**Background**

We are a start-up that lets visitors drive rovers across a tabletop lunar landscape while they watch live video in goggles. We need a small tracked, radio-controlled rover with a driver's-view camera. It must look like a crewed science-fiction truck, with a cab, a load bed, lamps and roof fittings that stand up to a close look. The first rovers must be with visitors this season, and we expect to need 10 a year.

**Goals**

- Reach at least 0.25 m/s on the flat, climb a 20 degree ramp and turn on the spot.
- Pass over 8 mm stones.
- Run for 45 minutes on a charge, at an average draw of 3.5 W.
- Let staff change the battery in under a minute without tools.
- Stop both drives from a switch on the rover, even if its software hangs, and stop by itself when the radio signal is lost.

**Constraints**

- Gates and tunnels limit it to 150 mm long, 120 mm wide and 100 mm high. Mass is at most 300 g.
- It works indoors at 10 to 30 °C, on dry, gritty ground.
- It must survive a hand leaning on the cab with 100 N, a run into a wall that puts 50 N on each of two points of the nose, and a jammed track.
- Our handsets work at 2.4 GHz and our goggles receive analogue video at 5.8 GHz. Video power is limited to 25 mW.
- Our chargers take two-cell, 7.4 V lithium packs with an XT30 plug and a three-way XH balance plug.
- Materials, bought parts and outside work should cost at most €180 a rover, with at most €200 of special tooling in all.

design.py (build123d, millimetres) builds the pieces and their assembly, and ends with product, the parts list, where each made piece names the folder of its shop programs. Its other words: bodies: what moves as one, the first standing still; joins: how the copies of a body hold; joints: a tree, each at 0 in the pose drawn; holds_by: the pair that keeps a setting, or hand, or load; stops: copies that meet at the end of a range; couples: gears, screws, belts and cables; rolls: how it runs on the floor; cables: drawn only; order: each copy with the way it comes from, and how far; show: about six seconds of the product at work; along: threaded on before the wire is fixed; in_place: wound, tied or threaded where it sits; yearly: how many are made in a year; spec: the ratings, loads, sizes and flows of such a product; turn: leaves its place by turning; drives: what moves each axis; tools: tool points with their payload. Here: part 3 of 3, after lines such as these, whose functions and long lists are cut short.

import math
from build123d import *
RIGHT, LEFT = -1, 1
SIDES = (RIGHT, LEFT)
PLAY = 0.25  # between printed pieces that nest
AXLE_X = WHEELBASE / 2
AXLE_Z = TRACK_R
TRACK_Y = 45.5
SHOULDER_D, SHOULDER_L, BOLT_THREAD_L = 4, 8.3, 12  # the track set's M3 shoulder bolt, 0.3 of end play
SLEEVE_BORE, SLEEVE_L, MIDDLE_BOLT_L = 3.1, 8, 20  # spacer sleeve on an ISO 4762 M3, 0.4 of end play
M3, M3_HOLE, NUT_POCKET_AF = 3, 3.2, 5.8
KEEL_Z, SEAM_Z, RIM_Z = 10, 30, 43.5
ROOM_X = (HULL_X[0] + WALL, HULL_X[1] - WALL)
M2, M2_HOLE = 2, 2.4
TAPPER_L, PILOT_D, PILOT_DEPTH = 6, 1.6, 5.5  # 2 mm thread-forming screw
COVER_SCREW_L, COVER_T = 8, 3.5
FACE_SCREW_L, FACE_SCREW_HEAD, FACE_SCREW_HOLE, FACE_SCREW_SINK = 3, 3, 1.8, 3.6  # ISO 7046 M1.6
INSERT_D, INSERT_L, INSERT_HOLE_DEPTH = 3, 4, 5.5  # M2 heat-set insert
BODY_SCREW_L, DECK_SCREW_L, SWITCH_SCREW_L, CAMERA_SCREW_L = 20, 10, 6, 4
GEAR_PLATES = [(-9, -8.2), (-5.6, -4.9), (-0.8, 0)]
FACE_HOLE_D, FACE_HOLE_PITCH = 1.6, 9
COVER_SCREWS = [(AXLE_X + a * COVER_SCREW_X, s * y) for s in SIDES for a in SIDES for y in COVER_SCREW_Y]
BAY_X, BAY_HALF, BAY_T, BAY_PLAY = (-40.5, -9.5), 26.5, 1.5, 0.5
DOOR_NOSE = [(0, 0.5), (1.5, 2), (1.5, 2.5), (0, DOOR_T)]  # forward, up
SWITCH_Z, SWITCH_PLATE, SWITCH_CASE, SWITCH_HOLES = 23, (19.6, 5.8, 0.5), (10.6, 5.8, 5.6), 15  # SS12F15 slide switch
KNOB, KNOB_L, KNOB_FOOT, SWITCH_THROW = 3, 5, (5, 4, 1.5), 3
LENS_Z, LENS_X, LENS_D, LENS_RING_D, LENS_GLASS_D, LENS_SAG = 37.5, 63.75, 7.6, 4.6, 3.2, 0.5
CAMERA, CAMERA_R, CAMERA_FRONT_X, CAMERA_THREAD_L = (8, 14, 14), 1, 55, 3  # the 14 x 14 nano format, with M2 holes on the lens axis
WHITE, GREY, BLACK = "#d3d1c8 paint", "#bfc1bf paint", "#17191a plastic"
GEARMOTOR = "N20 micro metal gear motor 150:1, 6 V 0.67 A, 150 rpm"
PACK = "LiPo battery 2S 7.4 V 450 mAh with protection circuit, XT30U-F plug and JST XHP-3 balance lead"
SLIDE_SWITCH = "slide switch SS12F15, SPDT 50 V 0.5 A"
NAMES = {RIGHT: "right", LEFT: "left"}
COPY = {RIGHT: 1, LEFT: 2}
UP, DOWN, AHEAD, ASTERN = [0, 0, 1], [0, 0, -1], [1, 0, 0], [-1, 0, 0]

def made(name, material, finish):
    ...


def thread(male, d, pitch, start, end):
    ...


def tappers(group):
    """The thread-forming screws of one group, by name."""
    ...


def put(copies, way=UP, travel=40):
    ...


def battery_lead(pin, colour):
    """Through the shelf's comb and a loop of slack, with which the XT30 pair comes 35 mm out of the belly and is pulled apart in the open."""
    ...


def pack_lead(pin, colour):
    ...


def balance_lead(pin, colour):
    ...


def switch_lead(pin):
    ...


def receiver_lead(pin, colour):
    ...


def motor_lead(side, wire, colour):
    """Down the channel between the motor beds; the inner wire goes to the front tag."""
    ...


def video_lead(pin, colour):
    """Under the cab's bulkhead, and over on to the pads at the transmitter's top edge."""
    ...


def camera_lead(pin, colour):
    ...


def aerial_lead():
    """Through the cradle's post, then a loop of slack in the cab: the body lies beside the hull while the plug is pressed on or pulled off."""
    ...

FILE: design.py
def wheel_steps(side):
    n, out = COPY[side], [0, side, 0]
    inward = [0, -side, 0]
    return [
        put([f"Hull spacer-{n}", f"Hull spacer-{n + 2}"], out),
        {"put": [f"Axle nut-{n}", f"Axle nut-{n + 2}"], "path": [[0, -4 * side, 0], [0, 0, 30]]},
        {"put": [f"Motor-{n}", f"Brush cap-{n}", f"Gearbox-{n}", f"Output shaft-{n}"], "path": [[0, -15 * side, 0], [0, 0, 30]]},
        put([f"Face screw-{2 * n - 1}", f"Face screw-{2 * n}"], out),
        {"group": f"{NAMES[side]} cover", "steps": [{"put": [f"Motor cover-{n}"]}, put([f"Motor cushion-{n}"], DOWN)]},
        put([f"@{NAMES[side]} cover"]),
        {"group": f"{NAMES[side]} middle axle", "steps": [{"put": [f"Middle bolt-{n}"]}, *[put([f"{name}-{n}"], inward) for name in ("Middle wheel", "Axle sleeve", "Axle washer")]]},
        put([f"@{NAMES[side]} middle axle"], out),
        {"group": f"{NAMES[side]} rear axle", "steps": [{"put": [f"Idler bolt-{n}"]}, put([f"Idler-{n}"], inward), put([f"Axle washer-{n + 2}"], inward)]},
        put([f"@{NAMES[side]} rear axle"], out),
    ]


WHEELS = {"sprocket": ("Sprocket", AXLE_X), "middle wheel": ("Middle wheel", 0), "idler": ("Idler", -AXLE_X)}
SOCKETS = ["Battery socket-1", "Three-way socket-1", "Two-way socket-1", "Two-way socket-2", "Switch socket-1", "Video socket-1"]
PLUGS = [name.replace("socket", "plug") for name in SOCKETS]
BOLT_THREAD = [thread(True, M3, 0.5, [0, 0, -SHOULDER_L], [0, 0, -SHOULDER_L - BOLT_THREAD_L])]
FACE_SCREW_THREAD = [thread(True, FACE_HOLE_D, 0.35, [0, 0, (FACE_HOLE_D - FACE_SCREW_SINK) / 2], [0, 0, -FACE_SCREW_L])]
FACE_THREADS = [thread(False, FACE_HOLE_D, 0.35, *([s * FACE_HOLE_PITCH / 2, 0, z] for z in GEAR_PLATES[2][::-1])) for s in SIDES]
DOOR_PIVOT = [BAY_X[1], 0, KEEL_Z + PLAY + DOOR_NOSE[0][1]]

product = {
    "name": "Tracked FPV lunar rover",
    "yearly": 10,
    "pieces": {
        **made("Lower hull", "PETG", WHITE),  # it and the covers hold the warm motors
        **made("Upper hull", "PLA", WHITE),
        **made("Body", "PLA", WHITE),
        **made("Roof", "PLA", WHITE),
        **made("Hatch", "PLA", WHITE),
        **made("Right locker", "PLA", WHITE),
        **made("Left locker", "PLA", WHITE),
        **made("Arch rail", "PLA", WHITE),
        **made("Tail bracket", "PLA", WHITE),
        **made("Middle wheel", "PLA", "white plastic"),
        **made("Motor cover", "PETG", "white plastic"),
        **made("Motor cushion", "foam", "dark grey foam"),
        **made("Battery door", "PETG", "white plastic"),
        **made("Shelf", "PLA", "white plastic"),
        **made("Camera cradle", "ABS", BLACK),
        **made("Cooling plate", "aluminium 5052-H32", "black paint"),
        **made("Beacon", "resin", WHITE),
        **made("Side box", "resin", "#9c1c22 paint"),
        **made("Small bezel", "resin", GREY),
        **made("Wide bezel", "resin", GREY),
        **made("Front pane", "ABS", BLACK),
        **made("Side pane", "ABS", BLACK),
        **made("Battery pad", "foam", "dark grey foam"),
        **made("Control board", "FR4", "green"),
        "Track": {"bought": "silicone track 30T, 14.6 wide, of the 85 mm track set", "material": "silicone", "finish": "#2b2a27 rubber", "grams": 12},
        "Sprocket": {"bought": "drive sprocket 35 mm 12T for a 3 mm D shaft, of the track set", "material": "ABS", "finish": "white plastic", "grams": 4},
        "Idler": {"bought": "idler sprocket 35 mm 12T, of the track set", "material": "ABS", "finish": "white plastic", "grams": 4},
        "Idler bolt": {"bought": "shoulder bolt 4 x 8.3, M3 x 12, of the track set", "material": "steel", "finish": "nickel", "grams": 2.2, "threads": BOLT_THREAD},
        "Middle bolt": {"bought": f"ISO4762 M3x{MIDDLE_BOLT_L}", "finish": "nickel"},
        "Axle sleeve": {"bought": "spacer sleeve 4 x 3.1 x 8", "material": "steel", "finish": "nickel", "grams": 0.3},
        "Hull spacer": {"bought": "spacer sleeve 5 x 3.2 x 6", "material": "steel", "finish": "nickel", "grams": 0.55},
        "Axle washer": {"bought": "ISO7089 M3"},
        "Axle nut": {"bought": "ISO10511 M3"},
        "Motor": {"bought": GEARMOTOR, "material": "steel", "finish": "zinc steel", "grams": 5.2},
        "Brush cap": {"bought": GEARMOTOR, "material": "PA6", "finish": BLACK, "grams": 0.3},
        "Gearbox": {"bought": GEARMOTOR, "material": "brass", "finish": "brass", "grams": 3, "threads": FACE_THREADS},
        "Output shaft": {"bought": GEARMOTOR, "material": "steel", "finish": "steel", "grams": 1},
        "Battery": {"bought": PACK, "material": "plastic", "finish": "#2c56a0 plastic", "grams": 27},
        "Pack plug": {"bought": PACK, "material": "PA6", "finish": "yellow plastic", "grams": 0.8},
        "Balance plug": {"bought": PACK, "material": "PA6", "finish": "ivory plastic", "grams": 0.2},
        "Lead plug": {"bought": "XT30U-M plug 15 A, nylon housing, with heat-shrink sleeves", "material": "PA6", "finish": "yellow plastic", "grams": 0.8},
        "Receiver": {"bought": "RC receiver 2.4 GHz with ceramic antenna, 5 V 0.2 W", "material": "FR4", "finish": "#1e3a70 plastic", "grams": 1},
        "Switch": {"bought": SLIDE_SWITCH, "material": "steel", "finish": "zinc steel", "grams": 1.3},
        "Switch knob": {"bought": SLIDE_SWITCH, "material": "PA6", "finish": BLACK, "grams": 0.1},
        "Battery socket": {"bought": "JST B2B-XH-A socket 3 A", "material": "PA6", "finish": "ivory plastic", "grams": 0.3},
        "Battery plug": {"bought": "JST XHP-2 plug 3 A", "material": "PA6", "finish": "ivory plastic", "grams": 0.2},
        "Three-way socket": {"bought": "JST B3B-PH-K socket 2 A", "material": "PA6", "finish": "ivory plastic", "grams": 0.2},
        "Three-way plug": {"bought": "JST PHR-3 plug 2 A", "material": "PA6", "finish": "ivory plastic", "grams": 0.15},
        "Two-way socket": {"bought": "JST B2B-PH-K socket 2 A", "material": "PA6", "finish": "ivory plastic", "grams": 0.15},
        "Two-way plug": {"bought": "JST PHR-2 plug 2 A", "material": "PA6", "finish": "ivory plastic", "grams": 0.1},
        "Switch socket": {"bought": "JST B2B-ZR socket 1 A", "material": "PA6", "finish": "ivory plastic", "grams": 0.08},
        "Switch plug": {"bought": "JST ZHR-2 plug 1 A", "material": "PA6", "finish": "ivory plastic", "grams": 0.05},
        "Video socket": {"bought": "Molex PicoBlade 53047-0210 socket 1 A", "material": "PA6", "finish": "ivory plastic", "grams": 0.07},
        "Video plug": {"bought": "Molex PicoBlade 51021-0200 plug 1 A", "material": "PA6", "finish": "ivory plastic", "grams": 0.04},
        "Camera": {"bought": "FPV nano camera 14 mm, 5 V 0.4 W", "material": "ABS", "finish": BLACK, "grams": 2.5, "threads": [thread(False, M2, 0.4, [0, s * CAMERA[1] / 2, 0], [0, s * (CAMERA[1] / 2 - CAMERA_THREAD_L), 0]) for s in SIDES]},
        "Video transmitter": {"bought": "video transmitter 5.8 GHz 25 mW, 5 V 0.7 W", "material": "FR4", "finish": "#1e3a70 plastic", "grams": 1.2},
        "Aerial": {"bought": "sleeved dipole antenna 5.8 GHz with U.FL lead", "material": "plastic", "finish": "#24282a plastic", "grams": 0.8},
        "Aerial plug": {"bought": "U.FL plug, crimped on the antenna's lead", "material": "brass", "finish": "gold", "grams": 0.05},
        "Face screw": {"bought": f"countersunk screw ISO 7046 M1.6 x {FACE_SCREW_L}", "material": "steel", "finish": "zinc steel", "grams": 0.06, "threads": FACE_SCREW_THREAD},
        "Tapping screw": {"bought": f"TAPPING 2x{TAPPER_L}"},
        "Cover screw": {"bought": f"TAPPING 2x{COVER_SCREW_L}"},
        "Body screw": {"bought": f"ISO7045 M2x{BODY_SCREW_L}"},
        "Deck screw": {"bought": f"ISO7045 M2x{DECK_SCREW_L}"},
        "Switch screw": {"bought": f"ISO7045 M2x{SWITCH_SCREW_L}"},
        "Switch nut": {"bought": "ISO10511 M2"},
        "Camera screw": {"bought": f"ISO7045 M2x{CAMERA_SCREW_L}"},
        "Insert": {"bought": f"INSERT M2x{INSERT_L}"},
    },

    "bodies": {
        "chassis": ["Lower hull-1"],
        **{f"{NAMES[s]} sprocket": [f"Sprocket-{COPY[s]}", f"Output shaft-{COPY[s]}"] for s in SIDES},
        **{f"{NAMES[s]} middle wheel": [f"Middle wheel-{COPY[s]}"] for s in SIDES},
        **{f"{NAMES[s]} idler": [f"Idler-{COPY[s]}"] for s in SIDES},
        "knob": ["Switch knob-1"],
    },
    "joins": [
        # The set's own press fit: the shaft's flat carries the torque, and its end stops the hub 0.5 clear of the hull
        *[[f"Sprocket-{n}", f"Output shaft-{n}", "press"] for n in (1, 2)],
        # The inserts are knurled and melted in
        *[[f"Insert-{n}", "Body-1", "press"] for n in (1, 2)],
        ["Insert-3", "Upper hull-1", "press"],
        *[[name, "Body-1", "glue"] for name in ("Roof-1", "Front pane-1", "Right locker-1", "Left locker-1", "Side box-1")],
        *[[f"{name}-{n}", "Body-1", "glue"] for name in ("Side pane", "Arch rail", "Tail bracket") for n in (1, 2)],
        *[[name, "Roof-1", "glue"] for name in ("Hatch-1", "Beacon-1", "Aerial-1")],
        *[[f"{name}-{n}", "Upper hull-1", "glue"] for name in ("Small bezel", "Wide bezel") for n in (1, 2)],
        ["Cooling plate-1", "Camera cradle-1", "glue"],
        *[[f"Hull spacer-{n}", "Lower hull-1", "glue"] for n in range(1, 5)],
        ["Battery door-1", "Lower hull-1", "snap"],
        *[[f"Motor cushion-{n}", f"Motor cover-{n}", "glue"] for n in (1, 2)],  # self-adhesive
        ["Battery pad-1", "Shelf-1", "glue"],  # self-adhesive
        ["Receiver-1", "Shelf-1", "glue"],  # double-sided tape, which peels off for a change
        ["Video transmitter-1", "Cooling plate-1", "glue"],  # insulating thermal tape, likewise
        *[[socket, "Control board-1", "solder"] for socket in SOCKETS],
        *[[plug, socket, "press"] for plug, socket in zip(PLUGS, SOCKETS)],  # held by their detents, and pulled by hand
        ["Pack plug-1", "Lead plug-1", "press"],  # held by its sprung pins, likewise
        ["Aerial plug-1", "Video transmitter-1", "press"],  # held by its sprung shell, likewise
    ],
    "joints": [
        *[{"name": f"{NAMES[s]} {wheel}", "type": "hinge", "on": "chassis", "moves": f"{NAMES[s]} {wheel}", "at": [x, s * TRACK_Y, AXLE_Z], "axis": [0, 1, 0]} for s in SIDES for wheel, (_, x) in WHEELS.items()],
        # The switch's own detent holds its knob at either end
        {"name": "power switch", "type": "slide", "on": "chassis", "moves": "knob", "at": [ROOM_X[0], -SWITCH_THROW / 2, SWITCH_Z], "axis": [0, 1, 0], "range": [0, SWITCH_THROW], "holds_by": ["Switch knob-1", "Switch-1"]},
    ],
    "stops": [{"joint": "power switch", "at": at, "between": ["Switch knob-1", "Switch-1"]} for at in (0, SWITCH_THROW)],
    "couples": [
        {"follows": f"{NAMES[s]} {wheel}", "drive": f"{NAMES[s]} sprocket", "between": [f"{WHEELS[wheel][0]}-{COPY[s]}", f"Sprocket-{COPY[s]}"], "belt": f"Track-{COPY[s]}"}
        for s in SIDES for wheel in ("middle wheel", "idler")
    ],
    "rolls": {"along": AHEAD, "wheels": [[f"{NAMES[s]} sprocket", f"Sprocket-{COPY[s]}"] for s in SIDES]},
    # 0.3 m/s at full speed; a 20 degree climb or a spot turn asks about 0.02 N m of each
    "drives": [{"joint": f"{NAMES[s]} sprocket", "by": [f"Motor-{COPY[s]}", f"Output shaft-{COPY[s]}"], "rated": 0.03, "peak": 0.13, "speed": 900, "brake": False} for s in SIDES],
    "tools": [{"on": "Camera-1", "at": [LENS_X, 0, LENS_Z], "payload_kg": 0}],
    # Rails. VBAT, 7.4 V (8.4 charged), 1.3 A with both motors stalled: battery -> XT30 pair -> J1 -> 2 A resettable fuse -> AO3401A transistor.
    #   The slide switch, on J2, carries only that transistor's gate current. It is the stop: open, or with a lead broken,
    #   it cuts both drives and all else. The pack comes out by the belly door, without a tool, and is charged outside the rover
    #   on a 2S balance charger, by its XT30 and its three-way balance plug; the body and the board's plugs stay on.
    #   +5V, 0.3 A: the board's AP63205 converter, from VBAT.
    # Right motor: TB6612 bridge A -> F2 -> J3, left motor: bridge B -> F3 -> J4; 0.19 A rated and 0.67 A at stall, held to 6 V by duty cycle.
    #   The ATtiny1614 is there to mix the sticks, watch the battery and stop both motors on signal loss
    # Receiver: +5V, ground and its 3.3 V serial line, which two resistors lift to the processor's level, from J5.
    # Video transmitter: +5V and ground from J6. Its pads pass both on to the camera, whose third lead is the video;
    #   a coaxial lead goes to the roof aerial.
    # There are no brakes, encoders or fans, and no lead crosses a joint.
    "cables": [
        pack_lead(0, "red"), pack_lead(1, "black"),
        balance_lead(0, "black"), balance_lead(1, "white"), balance_lead(2, "red"),
        battery_lead(0, "red"), battery_lead(1, "black"),
        switch_lead(0), switch_lead(1),
        receiver_lead(0, "white"), receiver_lead(1, "black"), receiver_lead(2, "red"),
        *[motor_lead(s, pin, colour) for s in SIDES for pin, colour in enumerate(("green", "blue"))],
        video_lead(0, "red"), video_lead(1, "black"),
        camera_lead(0, "red"), camera_lead(1, "black"), camera_lead(2, "yellow"),
        aerial_lead(),
    ],
    "order": [
        {"put": ["Lower hull-1"]},
        *wheel_steps(RIGHT),
        *wheel_steps(LEFT),
        put([f"Cover screw-{k + 1}" for k in range(len(COVER_SCREWS))]),
        *[put([f"Sprocket-{COPY[s]}"], [0, s, 0]) for s in SIDES],
        {"put": ["Switch-1", "Switch knob-1"], "path": [[6, 0, 0], [0, 0, 30]]},
        put(["Switch nut-1", "Switch nut-2"]),
        put(["Switch screw-1", "Switch screw-2"], ASTERN),
        {"group": "board", "steps": [{"put": ["Control board-1"]}, put(SOCKETS)]},
        put(["@board"]),
        put(tappers("board")),
        {"group": "shelf", "steps": [{"put": ["Shelf-1"]}, put(["Battery pad-1"], DOWN), put(["Receiver-1"])]},
        put(["@shelf"]),
        put(tappers("shelf")),
        {"group": "upper hull", "steps": [
            {"put": ["Upper hull-1"]},
            put(["Insert-3"]),
            put(["Small bezel-1", "Small bezel-2", "Wide bezel-1", "Wide bezel-2"], AHEAD),
        ]},
        put(["@upper hull"]),
        put(tappers("hull")),
        {"group": "camera", "steps": [
            {"put": ["Camera cradle-1"]},
            {"put": ["Camera-1"], "path": [[-3.5, 0, 0], [0, 0, 25]]},
            *[put([f"Camera screw-{COPY[s]}"], [0, s, 0]) for s in SIDES],
            put(["Cooling plate-1"]),
            put(["Video transmitter-1"]),
        ]},
        put(["@camera"]),
        put(tappers("cradle")),
        put(PLUGS),
        {"group": "body", "steps": [
            {"put": ["Body-1"]},
            put(["Insert-1", "Insert-2"], DOWN),
            *[put([f"Side pane-{COPY[s]}"], [0, s, 0]) for s in SIDES],
            put(["Front pane-1"], AHEAD),
            put(["Arch rail-1", "Arch rail-2", "Tail bracket-1", "Tail bracket-2"]),
            put(["Right locker-1", "Side box-1"], [0, RIGHT, 0]),
            put(["Left locker-1"], [0, LEFT, 0]),
            put(["Roof-1"]),
            put(["Hatch-1", "Beacon-1", "Aerial-1"]),
        ]},
        put(["Aerial plug-1"], ASTERN),
        put(["@body"]),
        put(["Deck screw-1"]),
        put(["Body screw-1", "Body screw-2"], DOWN),
        {"group": "battery", "steps": [{"put": ["Battery-1", "Pack plug-1", "Balance plug-1"]}, put(["Lead plug-1"], [0, RIGHT, 0])]},
        put(["@battery"], DOWN),
        {"put": ["Battery door-1"], "turn": {"at": DOOR_PIVOT, "axis": [0, 1, 0], "angle": -15}, "path": [[-2.5, 0, -0.5], [0, 0, -20]]},
        {"put": ["Track-1", "Track-2"], "in_place": "opened"},  # each is an endless band, stretched over its three wheels
    ],
    "show": [
        {"move": {"roll": 160}, "seconds": 2.5},
        {"move": {"roll": -60}, "seconds": 2.5},
        {"move": {"roll": 0}, "seconds": 1},
    ],
    "spec": {
        "grams": 240, "size": [132, 106, 86], "volts": 7.4, "watts": 3.5, "run_hours": 0.75,
        # A hand leaning on the cab, a run into a wall at full speed, and a jammed track
        "loads": [
            {"on": "Roof-1", "newtons": 100, "way": DOWN},
            *[{"on": f"Wide bezel-{COPY[s]}", "newtons": 50, "way": ASTERN} for s in SIDES],
            *[{"joint": f"{NAMES[s]} sprocket", "newton_metres": 0.13} for s in SIDES],
        ],
    },
}
